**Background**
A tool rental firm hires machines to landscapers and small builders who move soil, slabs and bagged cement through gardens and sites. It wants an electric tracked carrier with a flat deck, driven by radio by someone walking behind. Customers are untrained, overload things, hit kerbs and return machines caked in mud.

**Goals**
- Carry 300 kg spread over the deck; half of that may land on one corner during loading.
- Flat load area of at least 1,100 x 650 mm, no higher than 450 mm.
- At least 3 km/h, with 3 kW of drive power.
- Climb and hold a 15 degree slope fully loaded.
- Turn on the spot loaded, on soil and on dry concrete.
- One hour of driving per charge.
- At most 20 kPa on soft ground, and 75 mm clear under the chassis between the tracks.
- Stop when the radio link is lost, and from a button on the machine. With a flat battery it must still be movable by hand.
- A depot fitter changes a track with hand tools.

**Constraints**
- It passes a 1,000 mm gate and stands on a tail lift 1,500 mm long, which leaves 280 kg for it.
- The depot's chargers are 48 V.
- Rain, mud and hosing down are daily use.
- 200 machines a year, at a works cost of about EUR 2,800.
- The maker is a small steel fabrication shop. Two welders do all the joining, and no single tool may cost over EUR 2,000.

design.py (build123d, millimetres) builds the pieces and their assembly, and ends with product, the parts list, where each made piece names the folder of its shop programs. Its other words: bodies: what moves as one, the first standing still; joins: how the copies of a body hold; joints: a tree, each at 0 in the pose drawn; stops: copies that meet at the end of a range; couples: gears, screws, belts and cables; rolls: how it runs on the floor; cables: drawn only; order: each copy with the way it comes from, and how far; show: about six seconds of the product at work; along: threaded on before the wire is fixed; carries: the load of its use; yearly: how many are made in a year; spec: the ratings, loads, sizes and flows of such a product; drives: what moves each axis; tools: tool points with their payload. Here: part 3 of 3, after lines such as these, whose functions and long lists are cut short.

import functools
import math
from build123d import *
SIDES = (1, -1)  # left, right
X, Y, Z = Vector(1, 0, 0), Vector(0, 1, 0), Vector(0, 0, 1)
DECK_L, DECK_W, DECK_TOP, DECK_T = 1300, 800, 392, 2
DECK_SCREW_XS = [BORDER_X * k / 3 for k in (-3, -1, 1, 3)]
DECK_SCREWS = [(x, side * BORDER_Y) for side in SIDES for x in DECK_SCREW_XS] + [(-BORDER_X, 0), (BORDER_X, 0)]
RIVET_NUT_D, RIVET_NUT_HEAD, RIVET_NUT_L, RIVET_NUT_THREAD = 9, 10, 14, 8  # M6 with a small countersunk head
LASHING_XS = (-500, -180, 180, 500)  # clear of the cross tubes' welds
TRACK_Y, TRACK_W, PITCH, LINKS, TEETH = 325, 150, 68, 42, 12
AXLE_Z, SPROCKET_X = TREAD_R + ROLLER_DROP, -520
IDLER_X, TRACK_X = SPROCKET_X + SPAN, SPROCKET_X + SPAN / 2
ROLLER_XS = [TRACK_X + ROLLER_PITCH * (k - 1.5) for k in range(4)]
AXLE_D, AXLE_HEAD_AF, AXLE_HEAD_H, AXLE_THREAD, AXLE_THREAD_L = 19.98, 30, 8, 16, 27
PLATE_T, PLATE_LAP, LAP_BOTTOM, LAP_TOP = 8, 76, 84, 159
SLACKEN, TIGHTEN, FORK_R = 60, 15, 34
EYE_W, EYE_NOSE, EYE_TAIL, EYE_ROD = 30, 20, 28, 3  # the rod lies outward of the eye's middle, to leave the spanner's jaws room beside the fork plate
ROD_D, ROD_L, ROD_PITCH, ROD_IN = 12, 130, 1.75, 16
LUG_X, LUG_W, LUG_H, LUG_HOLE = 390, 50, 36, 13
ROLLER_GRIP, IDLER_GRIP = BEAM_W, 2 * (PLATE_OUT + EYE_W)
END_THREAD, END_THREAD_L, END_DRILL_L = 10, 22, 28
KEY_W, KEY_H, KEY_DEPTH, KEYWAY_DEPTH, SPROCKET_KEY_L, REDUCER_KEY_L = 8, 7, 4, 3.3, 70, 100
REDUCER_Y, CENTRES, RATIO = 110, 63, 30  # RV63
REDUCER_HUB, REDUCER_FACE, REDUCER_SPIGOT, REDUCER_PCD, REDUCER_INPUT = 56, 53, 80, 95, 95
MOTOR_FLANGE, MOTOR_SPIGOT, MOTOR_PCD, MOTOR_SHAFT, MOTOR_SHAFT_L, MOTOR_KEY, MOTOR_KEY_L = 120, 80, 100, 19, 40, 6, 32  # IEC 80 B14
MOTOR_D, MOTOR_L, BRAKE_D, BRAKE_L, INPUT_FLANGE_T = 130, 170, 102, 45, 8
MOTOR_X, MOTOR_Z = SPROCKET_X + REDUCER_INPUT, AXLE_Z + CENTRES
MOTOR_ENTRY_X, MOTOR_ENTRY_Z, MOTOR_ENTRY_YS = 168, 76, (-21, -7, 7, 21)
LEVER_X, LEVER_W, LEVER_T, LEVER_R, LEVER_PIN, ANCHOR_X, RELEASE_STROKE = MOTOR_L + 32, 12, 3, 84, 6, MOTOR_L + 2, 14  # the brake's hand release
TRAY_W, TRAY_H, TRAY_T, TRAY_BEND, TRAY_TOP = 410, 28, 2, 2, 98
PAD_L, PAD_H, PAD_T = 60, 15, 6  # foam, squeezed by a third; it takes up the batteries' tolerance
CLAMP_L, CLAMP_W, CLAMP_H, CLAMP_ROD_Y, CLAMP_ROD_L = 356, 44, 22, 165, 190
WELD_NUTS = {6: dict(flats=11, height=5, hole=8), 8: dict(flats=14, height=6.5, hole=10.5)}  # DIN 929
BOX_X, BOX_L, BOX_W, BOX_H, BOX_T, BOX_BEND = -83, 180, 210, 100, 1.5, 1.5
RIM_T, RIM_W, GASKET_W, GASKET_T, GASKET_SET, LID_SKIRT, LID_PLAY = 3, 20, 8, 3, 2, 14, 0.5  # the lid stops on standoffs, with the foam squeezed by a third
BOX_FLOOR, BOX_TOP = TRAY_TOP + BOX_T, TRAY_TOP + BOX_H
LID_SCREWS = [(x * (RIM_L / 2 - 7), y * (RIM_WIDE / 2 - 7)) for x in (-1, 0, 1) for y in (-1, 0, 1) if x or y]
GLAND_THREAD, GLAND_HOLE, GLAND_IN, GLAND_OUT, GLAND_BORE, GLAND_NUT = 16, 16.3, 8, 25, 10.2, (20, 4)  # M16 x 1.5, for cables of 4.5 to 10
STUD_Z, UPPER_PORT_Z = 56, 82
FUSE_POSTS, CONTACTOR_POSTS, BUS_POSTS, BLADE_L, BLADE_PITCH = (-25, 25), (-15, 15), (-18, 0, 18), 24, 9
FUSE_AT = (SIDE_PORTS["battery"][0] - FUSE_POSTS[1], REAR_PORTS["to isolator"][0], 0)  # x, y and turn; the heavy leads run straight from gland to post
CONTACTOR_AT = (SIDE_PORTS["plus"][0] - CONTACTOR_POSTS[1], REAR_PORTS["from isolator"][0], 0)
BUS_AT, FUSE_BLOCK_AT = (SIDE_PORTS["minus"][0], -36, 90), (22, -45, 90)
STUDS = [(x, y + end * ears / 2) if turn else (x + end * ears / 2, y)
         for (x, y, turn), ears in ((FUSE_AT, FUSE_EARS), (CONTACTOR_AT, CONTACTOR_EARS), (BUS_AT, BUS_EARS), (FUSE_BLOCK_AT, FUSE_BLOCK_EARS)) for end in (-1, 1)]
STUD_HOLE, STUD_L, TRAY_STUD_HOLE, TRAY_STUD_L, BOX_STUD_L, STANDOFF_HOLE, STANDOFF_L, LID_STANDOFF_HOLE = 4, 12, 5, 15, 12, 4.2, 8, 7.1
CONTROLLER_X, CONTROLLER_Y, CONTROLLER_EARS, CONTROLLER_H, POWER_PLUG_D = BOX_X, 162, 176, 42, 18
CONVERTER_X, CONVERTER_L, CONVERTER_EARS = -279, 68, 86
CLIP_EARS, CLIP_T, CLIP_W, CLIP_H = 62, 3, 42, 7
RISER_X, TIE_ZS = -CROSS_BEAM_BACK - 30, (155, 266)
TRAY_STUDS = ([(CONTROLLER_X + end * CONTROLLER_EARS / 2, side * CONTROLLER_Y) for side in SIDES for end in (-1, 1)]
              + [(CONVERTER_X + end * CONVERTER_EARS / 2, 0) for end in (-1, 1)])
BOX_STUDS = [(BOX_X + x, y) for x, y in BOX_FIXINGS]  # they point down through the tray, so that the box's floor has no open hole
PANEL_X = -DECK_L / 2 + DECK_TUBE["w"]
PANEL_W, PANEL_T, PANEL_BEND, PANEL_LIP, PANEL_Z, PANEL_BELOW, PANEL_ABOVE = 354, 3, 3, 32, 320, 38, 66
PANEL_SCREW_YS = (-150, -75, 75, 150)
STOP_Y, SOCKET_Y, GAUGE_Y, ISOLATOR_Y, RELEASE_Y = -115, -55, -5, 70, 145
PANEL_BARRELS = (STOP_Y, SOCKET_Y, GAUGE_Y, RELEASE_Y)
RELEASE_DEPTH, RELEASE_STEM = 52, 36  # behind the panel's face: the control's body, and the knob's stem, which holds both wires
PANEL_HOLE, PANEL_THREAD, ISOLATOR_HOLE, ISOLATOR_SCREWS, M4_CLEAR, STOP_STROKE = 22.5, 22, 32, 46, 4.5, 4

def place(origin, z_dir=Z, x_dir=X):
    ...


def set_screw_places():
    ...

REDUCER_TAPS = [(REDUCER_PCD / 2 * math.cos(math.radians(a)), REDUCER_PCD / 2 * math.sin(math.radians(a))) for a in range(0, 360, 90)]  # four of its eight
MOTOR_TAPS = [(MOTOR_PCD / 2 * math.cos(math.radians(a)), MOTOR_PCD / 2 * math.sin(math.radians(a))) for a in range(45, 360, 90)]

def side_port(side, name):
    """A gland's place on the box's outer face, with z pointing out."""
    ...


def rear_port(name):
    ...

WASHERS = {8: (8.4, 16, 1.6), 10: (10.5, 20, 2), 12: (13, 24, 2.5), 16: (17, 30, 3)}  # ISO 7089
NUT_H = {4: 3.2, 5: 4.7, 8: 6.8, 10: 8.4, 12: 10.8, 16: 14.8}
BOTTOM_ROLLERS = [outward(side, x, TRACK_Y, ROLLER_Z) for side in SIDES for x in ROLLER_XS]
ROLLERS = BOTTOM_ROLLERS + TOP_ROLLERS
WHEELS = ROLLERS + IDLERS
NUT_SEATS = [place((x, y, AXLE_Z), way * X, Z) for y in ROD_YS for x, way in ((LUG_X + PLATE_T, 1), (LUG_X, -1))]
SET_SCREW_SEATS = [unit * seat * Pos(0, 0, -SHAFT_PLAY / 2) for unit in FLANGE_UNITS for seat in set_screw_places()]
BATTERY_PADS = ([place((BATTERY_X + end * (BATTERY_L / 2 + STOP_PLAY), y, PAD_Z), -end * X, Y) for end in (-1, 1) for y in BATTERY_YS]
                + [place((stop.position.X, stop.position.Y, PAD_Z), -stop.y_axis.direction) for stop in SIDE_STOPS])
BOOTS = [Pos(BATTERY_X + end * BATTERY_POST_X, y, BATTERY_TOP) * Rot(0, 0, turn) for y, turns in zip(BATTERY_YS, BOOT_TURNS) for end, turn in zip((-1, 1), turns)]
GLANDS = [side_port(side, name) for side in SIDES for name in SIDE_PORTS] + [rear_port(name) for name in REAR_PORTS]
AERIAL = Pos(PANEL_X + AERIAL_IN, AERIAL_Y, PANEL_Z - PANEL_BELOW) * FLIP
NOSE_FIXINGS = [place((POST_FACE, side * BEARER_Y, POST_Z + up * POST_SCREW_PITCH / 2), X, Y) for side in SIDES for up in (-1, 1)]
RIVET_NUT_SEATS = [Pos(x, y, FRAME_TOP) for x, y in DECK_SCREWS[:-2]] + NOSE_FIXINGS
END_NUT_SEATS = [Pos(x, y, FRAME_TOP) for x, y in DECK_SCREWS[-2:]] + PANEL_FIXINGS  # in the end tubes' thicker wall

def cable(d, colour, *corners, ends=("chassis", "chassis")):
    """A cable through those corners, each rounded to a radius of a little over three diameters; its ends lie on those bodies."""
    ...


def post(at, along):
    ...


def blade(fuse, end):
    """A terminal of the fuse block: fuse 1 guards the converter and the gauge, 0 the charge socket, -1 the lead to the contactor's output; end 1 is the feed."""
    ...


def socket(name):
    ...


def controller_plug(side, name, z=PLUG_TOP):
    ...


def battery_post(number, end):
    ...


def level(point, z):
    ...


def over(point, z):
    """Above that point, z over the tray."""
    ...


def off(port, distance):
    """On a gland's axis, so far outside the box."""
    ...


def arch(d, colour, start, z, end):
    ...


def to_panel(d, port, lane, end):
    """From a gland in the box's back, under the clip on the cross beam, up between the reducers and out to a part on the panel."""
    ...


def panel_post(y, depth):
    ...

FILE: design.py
def drive_cables(side):
    """Supply, bus, brake, brake release, phases and Hall lead of one drive."""
    name, out = {1: "left", -1: "right"}[side], side * Y
    signal, brake, signal_port, brake_port = socket(f"{name} signal"), socket(f"{name} brake"), side_port(side, "signal"), side_port(side, "brake")
    plus, minus = (controller_plug(side, pole, STUD_Z) - out * POWER_PLUG_D / 2 for pole in ("plus", "minus"))
    plug, riser = controller_plug(side, "signal"), off(brake_port, GLAND_OUT + 17)
    brake_end = Vector(MOTOR_X + MOTOR_L + BRAKE_L, riser.Y, MOTOR_Z + 8)
    lever, control, high = Vector(MOTOR_X + LEVER_X - LEVER_W / 2, side * (REDUCER_Y - LEVER_R), MOTOR_Z), panel_post(RELEASE_Y + 3 * side, RELEASE_DEPTH), PANEL_Z + 24 + 3 * side
    if side > 0:
        signal_in = [over(signal, 36), over(signal + Vector(2, 20), 42), over(signal + Vector(2, 50), 72), over(off(signal_port, -70), 72), off(signal_port, -30)]
        brake_in = [over(brake, 40), over(brake + Vector(-30, 20), 92), over(off(brake_port, -60), 92), off(brake_port, -25)]
    else:
        signal_in = [over(signal, 36), over(off(signal_port, -26), 58), off(signal_port, -26)]
        brake_in = [over(brake, 36), over(off(brake_port, -40), 46), off(brake_port, -32)]
    leads = [
        cable(7, "red", post(CONTACTOR_AT, CONTACTOR_POSTS[1]) + out * 4, plus),
        cable(7, "black", post(BUS_AT, side * BUS_POSTS[2]) + out * 3, minus),
        cable(5, "grey", signal, *signal_in, over(plug, UPPER_PORT_Z), plug),
        cable(5, "white", brake, *brake_in, riser, level(riser, brake_end.Z), brake_end),
        cable(5, "black", lever, lever - X * 80, level(lever - X * 120, high), (RISER_X + 10, lever.Y, high), (RISER_X - 50, control.Y, high),
              level(control + X * 55, high), control + X * 20, control - X * (RELEASE_DEPTH - RELEASE_STEM), ends=(f"{name} brake lever", "release knob")),
    ]
    for k, (terminal, entry, colour) in enumerate(zip(("hall", "W", "V", "U"), MOTOR_ENTRY_YS[::-1], ("grey", "blue", "green", "yellow"))):
        start, lane = controller_plug(side, terminal), side * (CONTROLLER_Y - 8 * k)  # outside the control box, so that its lid lifts straight off
        end = Vector(MOTOR_X + MOTOR_ENTRY_X, side * (REDUCER_Y + entry), MOTOR_Z + MOTOR_ENTRY_Z)
        leads.append(cable(5.5, colour, start, level(start, 245), (start.X, lane, end.Z), (end.X + 46 + k, lane, end.Z), end + X * 14, end))
    return leads


def harness():
    fuse_out, fuse_in = (post(FUSE_AT, along) for along in FUSE_POSTS)
    switched, link = (post(CONTACTOR_AT, along) for along in CONTACTOR_POSTS)
    bar, bar_top = post(BUS_AT, BUS_POSTS[1]), post(BUS_AT, BUS_POSTS[2]) + Z * 6
    converter = Vector(CONVERTER_X + CONVERTER_L / 2, 0, TRAY_TOP + 18)
    coil = Vector(BOX_X + CONTACTOR_AT[0] - 15, CONTACTOR_AT[1] - 23, BOX_FLOOR + 31)
    radio, aerial, precharge = socket("radio") + Z * 5, (AERIAL * Pos(0, 0, -10)).position, socket("precharge")
    above = level(aerial, PANEL_Z + 14)
    feed, back, panel, stop, coax = (rear_port(name) for name in ("to converter", "from converter", "panel", "stop", "aerial"))
    leads = [cable(7, "blue", battery_post(n, end) + Y * 4, battery_post(n + 1, end) - Y * 4) for n, end in ((0, 1), (1, -1), (2, 1))]
    for number, side, inside, colour in ((3, 1, [fuse_in + Y * 4], "red"), (0, -1, [(fuse_in.X, bar.Y, bar.Z), bar - X * 3], "black")):
        start, riser = battery_post(number, -1) - X * 4, off(side_port(side, "battery"), GLAND_OUT + 24)
        leads.append(cable(7, colour, start, start - X * 32, (riser.X + 36, riser.Y, start.Z), level(riser, start.Z), riser, *inside))
    leads += [
        cable(7, "red", fuse_out - X * 4, *to_panel(7, rear_port("to isolator"), 15, panel_post(ISOLATOR_Y + 13, PANEL_T + 52))),
        cable(7, "red", switched - X * 4, *to_panel(7, rear_port("from isolator"), 7, panel_post(ISOLATOR_Y - 13, PANEL_T + 52))),
        arch(3, "red", switched + Z * 6, 74, blade(1, 1)), arch(3, "red", fuse_out + Z * 6, 80, blade(0, 1)), arch(3, "red", link + Z * 6, 74, blade(-1, 1)),
        arch(3, "red", blade(1, -1), 48, precharge + Y * 2), arch(3, "red", blade(-1, -1), 90, precharge - Y * 2),
        # Of a sheathed cable, the cores that part from it inside the box are drawn from its gland on
        cable(5, "red", blade(1, -1), over(blade(1, -1), 48), over(off(feed, -50), 48), off(feed, -22), off(feed, GLAND_OUT + 12), converter + Vector(14, -14), converter - Y * 14),
        cable(3, "black", off(feed, -GLAND_IN), off(feed, -20), over(off(feed, -50), 94), over(bar_top, 94), bar_top),
        cable(5, "orange", socket("supply"), over(socket("supply"), 36), off(back, -26), off(back, GLAND_OUT + 12), converter + Vector(14, -30), converter - Y * 30),
        cable(6, "red", blade(0, -1), over(blade(0, -1), 88), over(off(panel, -70), 88), off(panel, -20), *to_panel(6, panel, 0, panel_post(SOCKET_Y, 26))),
        cable(3, "black", off(panel, -GLAND_IN), off(panel, -20), over(off(panel, -50), 90), over(bar_top, 90), bar_top),
        cable(3, "red", off(panel, -GLAND_IN), off(panel, -18), over(off(panel, -45) - Y * 30, 88), over(blade(1, -1), 88), blade(1, -1)),
        cable(3, "black", *[panel_post(y, depth) - Z * 6 for y, depth in ((SOCKET_Y, 26), (SOCKET_Y, 54), (GAUGE_Y, 54), (GAUGE_Y, 38))]),
        cable(5, "yellow", socket("stop"), over(socket("stop"), 72), off(stop, -30), *to_panel(5, stop, -8, panel_post(STOP_Y, 42))),
        arch(3, "white", socket("contactor"), 78, coil),
        cable(5, "black", radio, over(radio, 45), over(off(coax, -26), 62), off(coax, -26), *to_panel(5, coax, -15, aerial)[:3], (RISER_X, -15, above.Z),
              (RISER_X - 50, -15, above.Z), above + X * 40, above, aerial),
    ]
    return leads + [lead for side in SIDES for lead in drive_cables(side)]


# ---------------------------------------------------------------- the product

def copies(name, *numbers):
    return [f"{name}-{n}" for n in numbers]


def each(n, count):
    """The numbers of the copies that belong to the n-th group of so many."""
    return range((n - 1) * count + 1, n * count + 1)


def put(what, way, travel):
    return {"put": [what] if isinstance(what, str) else what, "from": list(way), "travel": travel}

def led(what, *moves):
    return {"put": [what] if isinstance(what, str) else what, "path": [list(move) for move in moves]}


def tapped(d, pitch, seat, depth, male=False):
    return {"male": male, "d": d, "pitch": pitch, "from": list(seat.position), "to": list((seat * Pos(0, 0, -depth)).position)}


def made(name, material="mild steel S235", finish="#141416 paint", **more):
    return {name: {"folder": name.lower().replace(" ", "_"), "material": material, "finish": finish, **more}}


def bought(name, what, material=None, finish=None, grams=None, **more):
    given = {"material": material, "finish": finish, "grams": grams}
    return {name: {"bought": what, **{key: value for key, value in given.items() if value}, **more}}


NUT_RUN = IDLER_X - EYE_TAIL - (LUG_X + PLATE_T + WASHERS[ROD_D][2] + NUT_H[ROD_D])  # from the lug to the eye
NUT_TURNS, NUT_RANGE = round(SLACKEN / ROD_PITCH * 360), math.floor(NUT_RUN / ROD_PITCH * 360)
LEVER_RATIO = round(math.degrees(1 / LEVER_R), 3)
HANDS = [(1, 1, "left"), (2, -1, "right")]  # the copies' number, the side, its name
WHEEL_NAMES = ([f"{hand} roller {k + 1}" for _, _, hand in HANDS for k in range(len(ROLLER_XS))]
               + [f"{hand} {wheel}" for wheel in ("top roller", "idler") for _, _, hand in HANDS])
WHEEL_COPIES = copies("Bottom roller", *range(1, len(BOTTOM_ROLLERS) + 1)) + copies("Top roller", 1, 2) + copies("Idler", 1, 2)
TRAY_FITTINGS = copies("Battery stop", 1) + copies("Battery side stop", 1, 2, 3, 4) + copies("Weld nut", 1, 2)
RIVET_NUT_TUBES = copies("Deck side tube", *[n for n in (1, 2) for _ in DECK_SCREW_XS]) + copies("Post", 2, 2, 4, 4)
END_NUT_TUBES = copies("Deck end tube", 1, 2) + copies("Deck end tube", 1) * len(PANEL_SCREW_YS)
THREAD_LOCKED = ([(f"Tension rod-{k}", f"Tension eye-{k}") for k in each(1, 4)] + [(f"Board screw-{k}", f"Standoff-{k}") for k in each(1, 4)]
                 + [(f"Lid screw-{k}", f"Lid standoff-{k}") for k in each(1, len(LID_SCREWS))]
                 + [pair for k in (1, 2) for pair in ((f"Clamp rod-{k}", f"Weld nut-{k}"), (f"Clip screw-{k}", "Cross beam-1"), (f"Isolator screw-{k}", "Isolator-1"),
                                                      (f"End bolt-{k}", f"Drive shaft-{k}"))])
YELLOW_ZINC = "#c9a94e zinc steel"
MOTOR = "brushless motor 48 V 1500 W 2200 rpm 6.5 N m, 14 N m peak, IEC 80 B14, sealed, with Hall sensors and spring-applied brake 12 V 20 W 5 N m with hand release"
REDUCER = f"worm reducer RV63 {RATIO}:1, 80 B14 input, hollow output 25, worm with a hexagon socket in its tail, sealed and oil-filled"
CONTROLLER = ("four-quadrant brushless motor controller 48 V with speed loop and regenerative braking, 40 A steady and 85 A peak, Hall input, RS-485, "
              "enable input, sealed IP66 with keyed plugs")
WHEEL_BEARING = "sealed deep groove ball bearing 6204-2RS"
FLANGE_UNIT = "self-aligning flange bearing unit UCF206, sealed"
STOP = "emergency stop switch 22 mm, latching mushroom 40, NC contact 24 V 10 A, sealed IP65"
ISOLATOR = "battery isolator switch 60 V 100 A with terminal cover"
RELEASE = "spring-return pull control 22 mm without lock, with two Bowden cables"
PANEL_THREADS = [tapped(PANEL_THREAD, 1, Pos(), 14, male=True)]

pieces = {}
for name in ("Track beam", "Bulkhead", "Roller saddle", "Drive plate", "Fork plate", "Tension lug", "Guard bracket", "Cross beam", "Gusset", "Reducer plate", "Tray",
             "Battery stop", "Battery side stop", "Post", "Bearer", "Bearer cap", "Deck side tube", "Deck end tube", "Deck cross tube", "Tube cap",
             "Battery clamp", "Switch panel", "Tension eye", "Nose plate", "Lashing eye"):
    pieces |= made(name)
for entry in (
    made("Deck sheet", finish="black paint"),  # with quartz grit strewn into the wet coat, so that slabs don't slide
    made("Guard", "structural steel S355", "#e6eaf0 paint"),
    made("Bottom roller", "cast iron"),
    made("Top roller", "acetal (POM)", "black plastic"),
    made("Idler", "cast steel"),
    made("Sprocket", "alloy steel 42CrMo4"),
    made("Drive shaft", "steel C45", "blackened steel"),
    made("Roller axle", "steel C45", "blackened steel"),
    made("Idler axle", "steel C45", "blackened steel", threads=[tapped(AXLE_THREAD, 2, Pos(0, 0, 1 - IDLER_GRIP), AXLE_THREAD_L, male=True)]),
    made("Bearing tube", finish="zinc steel"),
    made("Roller spacer", finish="zinc steel"),
    made("Idler spacer", finish="zinc steel"),
    made("End washer"),
    made("Battery mat", "rubber EPDM", "black rubber"),
    *[made(name, "steel DC01", "grey paint") for name in ("Control box", "Box side", "Box rim", "Box lid")],
    made("Lid gasket", "foam", "black rubber"),
    made("Receiver board", "FR4", "green plastic"),
    bought("Track", f"endless rubber track belt {TRACK_W} x {PITCH} x {LINKS} with steel cords and cores", "rubber NR", "#202124 rubber", 12800),
    bought("Bearing outer ring", WHEEL_BEARING, "bearing steel 100Cr6", "steel", 75),
    bought("Bearing inner ring", WHEEL_BEARING, "bearing steel 100Cr6", "steel", 32),
    bought("Wheel seal", "rotary shaft seal DIN 3760 AS 26 x 47 x 7", "rubber NBR", "black rubber", 11),
    bought("Flange bearing", FLANGE_UNIT, "cast iron", "black paint", 900),
    bought("Flange bearing ring", FLANGE_UNIT, "bearing steel 100Cr6", "steel", 200, threads=[tapped(6, 1, seat, 6) for seat in set_screw_places()]),
    bought("Reducer case", REDUCER, "aluminium A380", "#1f55a8 paint", 3600,
           threads=[tapped(8, 1.25, place((x, side * REDUCER_FACE, z), side * Y), 16) for side in SIDES for x, z in REDUCER_TAPS]),
    bought("Worm", REDUCER, "case-hardening steel 16MnCr5", "steel", 650),
    bought("Worm wheel", REDUCER, "phosphor bronze", "bronze", 1950),
    bought("Motor stator", MOTOR, "aluminium 6063-T6", "black paint", 4600, threads=[tapped(6, 1, place((0, y, z), -X, Y), 14) for y, z in MOTOR_TAPS]),
    bought("Motor rotor", MOTOR, "steel C45", "steel", 2800),
    bought("Hall sensor board", MOTOR, "FR4", "green plastic", 15),
    bought("Brake", MOTOR, "mild steel S235", "zinc steel", 1400),
    bought("Brake lever", MOTOR, "mild steel S235", "zinc steel", 75),
    bought("Brake disc", MOTOR, "steel C45", "blackened steel", 180),
    bought("Sprocket key", f"parallel key DIN 6885 A 8 x 7 x {SPROCKET_KEY_L}", "steel C45", "steel", 30),
    bought("Reducer key", f"parallel key DIN 6885 A 8 x 7 x {REDUCER_KEY_L}", "steel C45", "steel", 43),
    bought("Motor key", f"parallel key DIN 6885 A 6 x 6 x {MOTOR_KEY_L}", "steel C45", "steel", 9),
    bought("Battery", "sealed lead battery 6-EVF-32, 12 V 32 Ah", "ABS", "#1d6f78 plastic", 9600),
    bought("Terminal boot", "battery terminal boot for a lead of 10 mm2", "rubber EPDM", "black rubber", 5),
    bought("Motor controller", CONTROLLER, "aluminium 6063-T6", "aluminium", 850),
    bought("Converter", "DC converter 48 V to 12 V 10 A, sealed", "aluminium A380", "aluminium", 280),
    bought("Main fuse", "fuse holder with MEGA fuse 70 V 80 A", "PA6-GF30 V0", "black plastic", 90),
    bought("Contactor", "DC contactor 48 V 150 A, coil 12 V 8 W", "PA6-GF30 V0", "black plastic", 330),
    bought("Minus terminal bar", "terminal bar with three M6 studs, 150 A", "PA6-GF30 V0", "black plastic", 80),
    bought("Fuse block", "fuse block with three blade fuses 80 V: 10 A, 10 A and 2 A", "PA6-GF30 V0", "black plastic", 35),
    bought("Stop switch", STOP, "PA6-GF30 V0", "black plastic", 40, threads=PANEL_THREADS),
    bought("Stop button", STOP, "PC", "#e0283c plastic", 15),
    bought("Isolator", ISOLATOR, "PA6-GF30 V0", "black plastic", 160, threads=[tapped(4, 0.7, Pos(end * ISOLATOR_SCREWS / 2, 0, -PANEL_T), 10) for end in (-1, 1)]),
    bought("Isolator knob", ISOLATOR, "PA6-GF30", "red plastic", 12),
    bought("Release control", RELEASE, "zinc", "zinc steel", 110, threads=PANEL_THREADS),
    bought("Release knob", RELEASE, "PA6-GF30", "black plastic", 20),
    bought("Charge socket", "keyed charge socket 22 mm, 3 poles, 60 V 10 A", "PA6-GF30 V0", "black plastic", 25, threads=PANEL_THREADS),
    bought("Battery gauge", "battery voltmeter 22 mm, 6 to 100 V", "PC V0", "black plastic", 20, threads=PANEL_THREADS),
    bought("Panel nut", "panel nut M22 x 1", "brass C360", "nickel", 6, threads=[tapped(PANEL_THREAD, 1, Pos(0, 0, 4), 4)]),
    bought("Aerial", "stub aerial 2.4 GHz with M10 stud", "TPE", "black plastic", 25, threads=[tapped(10, 1, Pos(), 10, male=True)]),
    bought("Aerial nut", "ISO4035 M10x1"),
    bought("End bolt", "ISO4017 M10x25", finish="blackened steel"),
    bought("Gland nut", "lock nut M16 x 1.5 for a cable gland", "brass C360", "nickel", 4, threads=[tapped(GLAND_THREAD, 1.5, Pos(0, 0, GLAND_NUT[1]), GLAND_NUT[1])]),
    bought("Cable clip", f"cable saddle clip {CLIP_W} x {CLIP_H}", "PA6", "black plastic", 5),
    bought("Battery pad", f"self-adhesive EPDM foam strip {PAD_H} x {PAD_T} x {PAD_L}", "foam", "black rubber", 1),
    bought("Cable tie", "cable tie 4.8 x 120", "PA6", "black plastic", 1, flexible=True),
    *[bought(name, f"serrated hex flange bolt M6 x {length}", "bolt steel 23MnB4", YELLOW_ZINC, 6, threads=[tapped(6, 1, Pos(), length, male=True)])
      for name, length in (("Deck screw", 16), ("Panel screw", 16), ("Nose screw", 16), ("Guard screw", 14))],
    *[bought(name, "blind rivet nut M6, small countersunk head, knurled", "cold-heading steel C10C", "zinc steel", 4, set=True,
             threads=[tapped(6, 1, Pos(0, 0, RIVET_NUT_THREAD - RIVET_NUT_L), RIVET_NUT_THREAD)]) for name in ("Rivet nut", "End rivet nut")],
    *[bought(name, f"weld nut DIN 929 M{d}", "mild steel S235", "#141416 paint", grams, threads=[tapped(d, pitch, Pos(0, 0, WELD_NUTS[d]["height"]), WELD_NUTS[d]["height"] + 0.8)])
      for name, d, pitch, grams in (("Bracket nut", 6, 1, 3), ("Weld nut", 8, 1.25, 6))],
    *[bought(name, f"spring washer DIN 127 B {d}", "spring steel", "blackened steel", grams)
      for name, d, grams in (("Motor washer", 6, 0.8), ("Reducer washer", 8, 1.6), ("End spring washer", END_THREAD, 2.5))],
    bought("Charger carton", "carton with the boxed charger", "card", "#1c2f5e plastic", 700, prop=True),
    bought("Handset", "radio handset 2.4 GHz, packed for delivery", "ABS", "#d8432a plastic", 260, prop=True),
):
    pieces |= entry
for name, size in {
    "Axle washer": "ISO7089 M16", "Axle nut": "ISO7040 M16", "Tension rod": f"ROD M12x{ROD_L}", "Tension washer": "ISO7089 M12", "Tension nut": "ISO4032 M12",
    "Set screw": "ISO4026 M6x6", "Flange washer": "ISO7089 M10", "Flange bolt": "ISO4017 M10x40", "Flange nut": "ISO7040 M10",
    "Reducer bolt": "ISO4762 M8x20", "Motor bolt": "ISO4017 M6x20", "Clamp rod": f"ROD M8x{CLAMP_ROD_L}", "Clamp washer": "ISO7089 M8",
    "Clamp nut": "ISO7040 M8", "Stud": f"STUD M4x{STUD_L}", "Stud nut": "ISO10511 M4", "Standoff": "STANDOFF M3x8", "Board screw": "ISO7045 M3x6",
    "Isolator screw": "ISO7045 M4x12", "Clip screw": "ISO7045 M5x10", "Tray stud": f"STUD M5x{TRAY_STUD_L}", "Tray nut": "ISO7040 M5",
    "Box stud": f"STUD M5x{BOX_STUD_L}", "Lid standoff": f"STANDOFF M4x{RIM_T + GASKET_SET}", "Lid screw": "ISO7045 M4x8", "Cable gland": f"GLAND M{GLAND_THREAD}",
}.items():
    pieces |= bought(name, size)

bodies, joints, couples, stops, drives = {"chassis": ["Tray-1"]}, [], [], [], []
welds = [("Tray-1", other) for other in copies("Cross beam", 1, 2) + TRAY_FITTINGS]  # MIG
welds += [(wall, other) for wall in copies("Box side", 1, 2) for other in ("Control box-1", "Box rim-1")] + [("Control box-1", "Box rim-1")]  # TIG, unbroken
BOX_INSERTS = copies("Stud", *each(1, len(STUDS))) + copies("Standoff", *each(1, 4))
joins = [["Control box-1", other, "press"] for other in BOX_INSERTS + copies("Box stud", *each(1, len(BOX_STUDS)))]
joins += [["Box rim-1", standoff, "press"] for standoff in copies("Lid standoff", *each(1, len(LID_SCREWS)))]
joins += [["Tray-1", stud, "press"] for stud in copies("Tray stud", *each(1, len(TRAY_STUDS)))]
joins += [[tube, f"Rivet nut-{k}", "stake"] for k, tube in enumerate(RIVET_NUT_TUBES, 1)]  # upset behind the wall by the setting tool
joins += [[tube, f"End rivet nut-{k}", "stake"] for k, tube in enumerate(END_NUT_TUBES, 1)]
joins += [[screw, nut, "glue"] for screw, nut in THREAD_LOCKED]  # medium thread locker, which a tool undoes
joins += [["Tray-1", "Battery mat-1", "glue"], ["Box rim-1", "Lid gasket-1", "glue"]]  # mat, gasket and pads are self-adhesive
joins += [[stop, f"Battery pad-{k}", "glue"] for k, stop in enumerate(["Battery stop-1"] * 4 + ["Cross beam-2"] * 4 + copies("Battery side stop", 1, 2, 3, 4), 1)]
joins += [[f"Battery-{n}", boot, "press"] for n in each(1, 4) for boot in copies("Terminal boot", *each(n, 2))]
joins += [["Charger carton-1", "Deck sheet-1", "rests"], ["Handset-1", "Charger carton-1", "rests"]]

for n, side, hand in HANDS:
    first, second = each(n, 2)  # rear and front, or outboard and inboard
    idler = len(ROLLERS) + n
    welds += [(f"Track beam-{n}", other) for other in [f"Roller saddle-{n}", f"Drive plate-{n}", *copies("Fork plate", first, second), *copies("Guard bracket", first, second)]]
    welds += [("Cross beam-1", other) for other in (f"Drive plate-{n}", f"Reducer plate-{n}", f"Gusset-{first}")] + [("Cross beam-2", f"Fork plate-{second}")]
    welds += [(f"{plate}-{n}", gusset) for plate in ("Drive plate", "Reducer plate") for gusset in copies("Gusset", first, second)]
    for end, k in ((1, first), (2, second)):
        welds += [(f"Fork plate-{k}", f"Tension lug-{k}"), (f"Cross beam-{end}", f"Post-{k}"), (f"Post-{k}", f"Bearer-{n}"), (f"Bearer-{n}", f"Bearer cap-{k}"),
                  (f"Deck side tube-{n}", f"Tube cap-{k}")]
        welds += [(f"Track beam-{n}", f"Bulkhead-{k}")] + [(f"Guard bracket-{k}", nut) for nut in copies("Bracket nut", *each(k, 2))]
    welds += [(f"{rail}-{n}", tube) for rail in ("Deck side tube", "Bearer") for tube in copies("Deck end tube", 1, 2) + copies("Deck cross tube", 1, 2, 3)]
    welds += [(f"Deck side tube-{n}", eye) for eye in copies("Lashing eye", *each(n, len(LASHING_XS)))]

    bodies[f"{hand} sprocket"] = [f"{name}-{n}" for name in ("Sprocket", "Drive shaft", "Sprocket key", "Reducer key", "Worm wheel", "End washer", "End spring washer",
                                                             "End bolt", "Flange bearing ring")] + copies("Set screw", first, second)
    bodies[f"{hand} brake lever"] = [f"Brake lever-{n}"]
    bodies[f"{hand} rotor"] = [f"{name}-{n}" for name in ("Motor rotor", "Motor key", "Worm", "Brake disc")]
    bodies[f"{hand} slide"] = ([f"Idler axle-{n}", f"Bearing tube-{idler}", f"Axle washer-{idler}", f"Axle nut-{idler}"] + copies("Bearing inner ring", *each(idler, 2))
                               + [f"{name}-{k}" for name in ("Idler spacer", "Tension eye", "Tension rod") for k in (first, second)] + copies("Tension nut", 2 * first, 2 * second))
    joints += [
        {"name": f"{hand} drive", "type": "hinge", "on": "chassis", "moves": f"{hand} sprocket", "at": [SPROCKET_X, side * TRACK_Y, AXLE_Z], "axis": [0, 1, 0]},
        {"name": f"{hand} motor", "type": "hinge", "on": "chassis", "moves": f"{hand} rotor", "at": [MOTOR_X, side * REDUCER_Y, MOTOR_Z], "axis": [1, 0, 0]},
        {"name": f"{hand} brake lever", "type": "hinge", "on": "chassis", "moves": f"{hand} brake lever", "at": [MOTOR_X + LEVER_X, side * REDUCER_Y, MOTOR_Z],
         "axis": [0, 0, -side], "range": [0, math.ceil(RELEASE_STROKE * LEVER_RATIO)]},
        {"name": f"{hand} tension", "type": "slide", "on": "chassis", "moves": f"{hand} slide", "at": [IDLER_X, side * TRACK_Y, AXLE_Z], "axis": [1, 0, 0],
         "range": [-SLACKEN, 0], "after": {f"{hand} {rod} tension nut": NUT_TURNS for rod in ("outer", "inner")}, "holds_by": [f"Tension nut-{2 * first - 1}", f"Tension lug-{first}"]},
    ]
    stops += [{"joint": f"{hand} tension", "at": -SLACKEN, "between": [f"Idler axle-{n}", f"Fork plate-{first}"]},
              {"joint": f"{hand} tension", "at": 0, "between": [f"Tension nut-{2 * first}", f"Tension washer-{2 * first}"]}]
    couples += [{"follows": f"{hand} motor", "drive": f"{hand} drive", "ratio": RATIO, "between": [f"Worm-{n}", f"Worm wheel-{n}"], "unit": True},
                {"follows": f"{hand} brake lever", "drive": "brake release", "ratio": LEVER_RATIO, "cable": True}]
    # A loaded spin on dry concrete (friction 0.8, rollers 170 from the middle on average) asks 181; on soil (0.5, all 1020 of track bearing) 171.
    drives += [{"joint": f"{hand} drive", "by": [f"Motor stator-{n}", f"Motor rotor-{n}"], "rated": 140, "peak": 270, "speed": 440, "brake": True}]
    for rod, k in (("outer", 2 * first - 1), ("inner", 2 * second - 1)):  # the front nuts push the idler out; the rear ones lock it
        nut = f"{hand} {rod} tension nut"
        bodies[nut] = [f"Tension nut-{k}"]
        joints += [{"name": nut, "type": "screw", "on": f"{hand} slide", "moves": nut, "at": list(NUT_SEATS[k - 1].position), "axis": [1, 0, 0],
                    "pitch": ROD_PITCH, "range": [0, NUT_RANGE]}]
        stops += [{"joint": nut, "at": NUT_RANGE, "between": [f"Tension nut-{k}", f"Tension eye-{(k + 1) // 2}"]}]

wheel_steps = []
for k, (wheel, name, copy) in enumerate(zip(WHEELS, WHEEL_NAMES, WHEEL_COPIES), 1):
    n, side, hand = HANDS[wheel.position.Y < 0]
    first, second = each(k, 2)
    pressed = copies("Bearing outer ring", first, second) + copies("Wheel seal", first, second)
    bodies[name] = [copy, *pressed]
    joins += [[copy, ring, "press"] for ring in pressed]
    joints += [{"name": name, "type": "hinge", "on": f"{hand} slide" if "idler" in name else "chassis", "moves": name, "at": list(wheel.position), "axis": [0, 1, 0]}]
    couples += [{"follows": name, "drive": f"{hand} drive", "between": [copy, f"Sprocket-{n}"], "belt": f"Track-{n}"}]
    out = side * Y
    steps = [{"put": [copy]}, put([f"Bearing outer ring-{first}", f"Bearing inner ring-{first}"], out, 30), put(f"Bearing tube-{k}", -out, 80),
             put([f"Bearing outer ring-{second}", f"Bearing inner ring-{second}"], -out, 30), put(f"Wheel seal-{first}", out, 15), put(f"Wheel seal-{second}", -out, 15)]
    if "idler" in name:
        first, second = each(n, 2)
        steps += [put(f"Idler spacer-{first}", out, 20), put(f"Idler spacer-{second}", -out, 20)]
        wheel_steps += [{"group": name, "steps": steps}, put(f"@{name}", X, 200)]
        for j, way in ((first, out), (second, -out)):
            wheel_steps += [{"group": f"tensioner {j}", "steps": [{"put": [f"Tension eye-{j}"]}, put(f"Tension rod-{j}", -X, 30), put(f"Tension nut-{2 * j - 1}", -X, 70),
                                                                  put(f"Tension washer-{2 * j - 1}", -X, 60)]},
                            put(f"@tensioner {j}", X, 60), led(f"Tension washer-{2 * j}", -40 * X, 60 * Z), led(f"Tension nut-{2 * j}", -36 * X, 60 * Z)]
        wheel_steps += [put(f"Idler axle-{n}", out, 220)]
    else:
        steps += [put(f"Roller spacer-{first}", out, 20), put(f"Roller spacer-{second}", -out, 20)]
        wheel_steps += [{"group": name, "steps": steps}, put(f"@{name}", *((X, 90) if "top" in name else (-Z, 100))), put(f"Roller axle-{k}", out, 140)]
    wheel_steps += [put(f"Axle washer-{k}", -out, 30), put(f"Axle nut-{k}", -out, 28)]

bodies |= {"stop button": ["Stop button-1"], "isolator knob": ["Isolator knob-1"], "release knob": ["Release knob-1"]}
joints += [
    {"name": "stop", "type": "slide", "on": "chassis", "moves": "stop button", "at": [PANEL_X, STOP_Y, PANEL_Z], "axis": [1, 0, 0], "range": [0, STOP_STROKE],
     "holds_by": ["Stop button-1", "Stop switch-1"]},
    # The control's spring holds this knob in
    {"name": "brake release", "type": "slide", "on": "chassis", "moves": "release knob", "at": [PANEL_X, RELEASE_Y, PANEL_Z], "axis": [-1, 0, 0],
     "range": [0, RELEASE_STROKE], "holds_by": ["Release knob-1", "Release control-1"]},
    # On and off follow each other at every quarter turn
    {"name": "isolator", "type": "hinge", "on": "chassis", "moves": "isolator knob", "at": [PANEL_X, ISOLATOR_Y, PANEL_Z], "axis": [1, 0, 0],
     "holds_by": ["Isolator knob-1", "Isolator-1"]},
]

order = [{"put": ["Tray-1"]}, put(copies("Tray stud", *each(1, len(TRAY_STUDS))), -Z, 20), put(TRAY_FITTINGS, Z, 40), put("Cross beam-1", -X, 50), put("Cross beam-2", X, 50)]
for n, side, hand in HANDS:
    first, second = each(n, 2)
    out = side * Y
    order += [{"group": f"{hand} track frame", "steps": [
        {"put": [f"Track beam-{n}"]}, put(copies("Bulkhead", first, second), -Z, 90), put(f"Roller saddle-{n}", Z, 30),
        put([f"Drive plate-{n}", f"Fork plate-{second}"], -out, 30), put(f"Fork plate-{first}", out, 30),
        put(f"Tension lug-{first}", out, 30), put(f"Tension lug-{second}", -out, 30), put(copies("Guard bracket", first, second), out, 30),
        put(copies("Bracket nut", *each(n, 4)), -out, 10)]},
        put(f"@{hand} track frame", out, 80), put(f"Reducer plate-{n}", Z, 150), put(f"Gusset-{first}", -X, 140), put(f"Gusset-{second}", Z, 60)]
order += [put(copies("Post", 1, 2, 3, 4), Z, 50), {"group": "deck frame", "steps": [
    {"put": ["Deck side tube-1"]}, put(copies("Deck end tube", 1, 2) + copies("Deck cross tube", 1, 2, 3), -Y, 40), put("Deck side tube-2", -Y, 40),
    put(copies("Bearer", 1, 2) + copies("Lashing eye", *each(1, 2 * len(LASHING_XS))), -Z, 40), put(copies("Tube cap", 1, 3) + copies("Bearer cap", 1, 3), -X, 20),
    put(copies("Tube cap", 2, 4) + copies("Bearer cap", 2, 4), X, 20)]},
    put("@deck frame", Z, 100), put(copies("Rivet nut", *each(1, len(DECK_SCREWS) - 2)) + copies("End rivet nut", 1, 2), Z, 20),
    put(copies("Rivet nut", *range(len(DECK_SCREWS) - 1, len(RIVET_NUT_SEATS) + 1)) + copies("End rivet nut", *range(3, len(END_NUT_SEATS) + 1)), X, 20), *wheel_steps]
for n, side, hand in HANDS:
    first, second = each(n, 2)
    out, bolts = side * Y, list(each(n, 4))
    order += [
        {"group": f"{hand} motor", "steps": [{"put": [f"{name}-{n}" for name in ("Motor stator", "Motor rotor", "Hall sensor board", "Brake", "Brake lever", "Brake disc")]},
                                             put(f"Motor key-{n}", Z, 15)]},
        {"group": f"{hand} drive", "steps": [{"put": [f"{name}-{n}" for name in ("Reducer case", "Worm", "Worm wheel")]}, put(f"@{hand} motor", X, 60),
                                             put(copies("Motor washer", *bolts), -X, 10), put(copies("Motor bolt", *bolts), -X, 22)]},
        led(f"@{hand} drive", -20 * out, -480 * X), put(copies("Reducer washer", *bolts), out, 20), put(copies("Reducer bolt", *bolts), out, 25),
        {"group": f"{hand} shaft", "steps": [
            {"put": [f"Drive shaft-{n}"]}, put([f"Flange bearing-{n}", f"Flange bearing ring-{n}"], out, 130),
            *[put(f"Set screw-{k}", SET_SCREW_SEATS[k - 1].z_axis.direction, 15) for k in (first, second)], put([f"Sprocket key-{n}", f"Reducer key-{n}"], X, 15)]},
        # The shaft finds its line in the reducer; the flange bearing swivels and shifts to it, and is tightened last
        put(f"@{hand} shaft", out, 230), put(copies("Flange washer", *bolts), out, 30), put(copies("Flange bolt", *bolts), out, 50),
        put(copies("Flange washer", *[k + 8 for k in bolts]), -out, 25), put(copies("Flange nut", *bolts), -out, 25),
        put(f"Sprocket-{n}", out, 100), put(f"End washer-{n}", out, 15), put(f"End spring washer-{n}", out, 10), put(f"End bolt-{n}", out, 30),
        {"put": [f"Track-{n}"], "in_place": "wound"},  # an endless loop, levered over the wheels with the idler drawn back
    ]
order += [
    *[led(f"Motor controller-{n}", 35 * Z, -45 * side * Y, 300 * Z) for n, side, _ in HANDS], led("Converter-1", 15 * Z, 130 * X, 320 * Z),
    put(copies("Tray nut", *each(1, len(TRAY_STUDS))), Z, 310),
    {"group": "control box", "steps": [
        {"put": ["Control box-1"]}, put(BOX_INSERTS, -Z, 20), put(copies("Box stud", *each(1, len(BOX_STUDS))), Z, 110),
        put("Box side-1", Y, 20), put("Box side-2", -Y, 20),
        {"group": "rim", "steps": [{"put": ["Box rim-1"]}, put(copies("Lid standoff", *each(1, len(LID_SCREWS))), -Z, 15)]}, put("@rim", Z, 20),
        put(["Main fuse-1", "Contactor-1", "Minus terminal bar-1", "Fuse block-1", "Receiver board-1"], Z, 110),
        put(copies("Stud nut", *each(1, len(STUDS))) + copies("Board screw", 1, 2, 3, 4), Z, 110),
        *[step for k, port in enumerate(GLANDS, 1) for step in (put(f"Cable gland-{k}", port.z_axis.direction, 15), put(f"Gland nut-{k}", -port.z_axis.direction, 8))],
        put("Lid gasket-1", Z, 15)]},
    put("@control box", Z, 310), put(copies("Tray nut", 7, 8, 9), -Z, 20), put("Cable clip-1", Z, 20), put(copies("Clip screw", 1, 2), Z, 20),
    {"group": "panel", "steps": [
        {"put": ["Switch panel-1"]}, put(["Stop switch-1", "Stop button-1"], -X, 60), put(["Release control-1", "Release knob-1"], -X, 60),
        put(["Charge socket-1", "Battery gauge-1"], -X, 60), put(copies("Panel nut", *each(1, len(PANEL_BARRELS))), X, 60),
        put(["Isolator-1", "Isolator knob-1"], X, 40), put(copies("Isolator screw", 1, 2), -X, 20), put("Aerial-1", -Z, 20), put("Aerial nut-1", Z, 12)]},
    led("@panel", 45 * X, 200 * Z), put(copies("Panel screw", *each(1, len(PANEL_SCREW_YS))), X, 30), {"put": copies("Cable tie", 1, 2), "in_place": "tied"},
    put("Battery mat-1", Z, 310), put(copies("Battery pad", *each(1, len(BATTERY_PADS))), Z, 30),
    *[put(battery, Z, 310) for battery in copies("Battery", 1, 2, 3, 4)], put(copies("Clamp rod", 1, 2), Z, 310),
    put("Battery clamp-1", Z, 140), put(copies("Clamp washer", 1, 2), Z, 30), put(copies("Clamp nut", 1, 2), Z, 30),
    put(copies("Terminal boot", *each(1, len(BOOTS))), Z, 20), put("Box lid-1", Z, 230), put(copies("Lid screw", *each(1, len(LID_SCREWS))), Z, 30),
    put("Nose plate-1", X, 60), put(copies("Nose screw", *each(1, len(NOSE_FIXINGS))), X, 25),
    *[step for n, side, _ in HANDS for step in (put(f"Guard-{n}", side * Y, 50), put(copies("Guard screw", *each(n, 4)), side * Y, 25))],
    put("Deck sheet-1", Z, 50), put(copies("Deck screw", *each(1, len(DECK_SCREWS))), Z, 30), put("Charger carton-1", Z, 30), put("Handset-1", Z, 30),
]

product = {
    "name": "Electric remote-control tracked carrier",
    "yearly": 200,
    "pieces": pieces,
    "bodies": bodies,
    "joins": [[a, b, "weld"] for a, b in welds] + joins,
    "joints": joints,
    "stops": stops,
    "couples": couples,
    "drives": drives,
    "rolls": {"along": [1, 0, 0], "wheels": [[f"{hand} drive", f"Sprocket-{n}"] for n, _, hand in HANDS]},
    "tools": [{"on": "Deck sheet-1", "at": [0, 0, DECK_TOP], "payload_kg": 300}],
    "carries": [{"on": ["Deck sheet-1"], "newtons": 2950}],
    # 48 V, four batteries in series, 72 A steady and 100 A for seconds: 10 mm2 through the 80 A fuse, the isolator and the contactor, back by the minus bar.
    #   Each controller: two leads of 10 mm2, which the same fuse guards; it draws 50 A at most, and brakes into the batteries downhill and on the inner track of a curve.
    #   Each motor: three phases of 6 mm2 and a five-core Hall lead from its controller, which feeds the sensors with 5 V.
    #   Fuse block: 10 A after the isolator for the converter, the gauge and the precharge; 10 A before it for the charge socket; 2 A from the precharge to the contactor's output.
    #   Precharge: two cores to the board, which fills the controllers through a relay and 100 ohms, measures both sides of the contactor, closes it
    #   once they differ by under 5 V, and won't start if its output stays live while it is off.
    #   Panel: three cores (charge, gauge, minus) to the charge socket, and two of them on to the gauge.
    # 12 V 10 A from the converter, two cores in and two out to the receiver board, which draws 4.1 A through its own fuse of 7.5 A.
    #   Stop button: two cores; its contact feeds the contactor coil (0.7 A), both brakes (1.7 A each), the precharge relay and both controllers' enable inputs,
    #   so it cuts the drives in two ways and lets the brakes close. Coil and brakes: two cores each, from a MOSFET each, clamped at 27 V to drop quickly.
    #   Controllers: four cores each (RS-485 A and B, with a TVS array at the board's plugs; enable; ground). They are given a speed, and report speed, direction and faults;
    #   on a fault, no answer or 43 V at the batteries the board stops both drives and closes the brakes.
    #   Timer on the board, apart from the processor: its relay lies in the stop button's feed and opens 0.5 s after the processor's last pulse;
    #   the processor sends a pulse only for a valid radio message.
    # 3.3 V, made on the board, 0.1 A: processor, bus driver and radio module; a coaxial lead runs to the aerial.
    # Without power, the knob on the panel opens both brakes through two Bowden cables while it is held out, with the load on the deck.
    "cables": harness(),
    "order": order,
    "show": [
        {"move": {"roll": 1200}, "seconds": 2.5},
        {"move": {"roll": -400}, "seconds": 2.5},
        {"move": {"roll": 0}, "seconds": 1},
        {"move": {"stop": STOP_STROKE}, "seconds": 0.4},
    ],
    "spec": {"size": [1340, 866, None], "grams": 215000, "volts": 48, "watts": 3000},
}
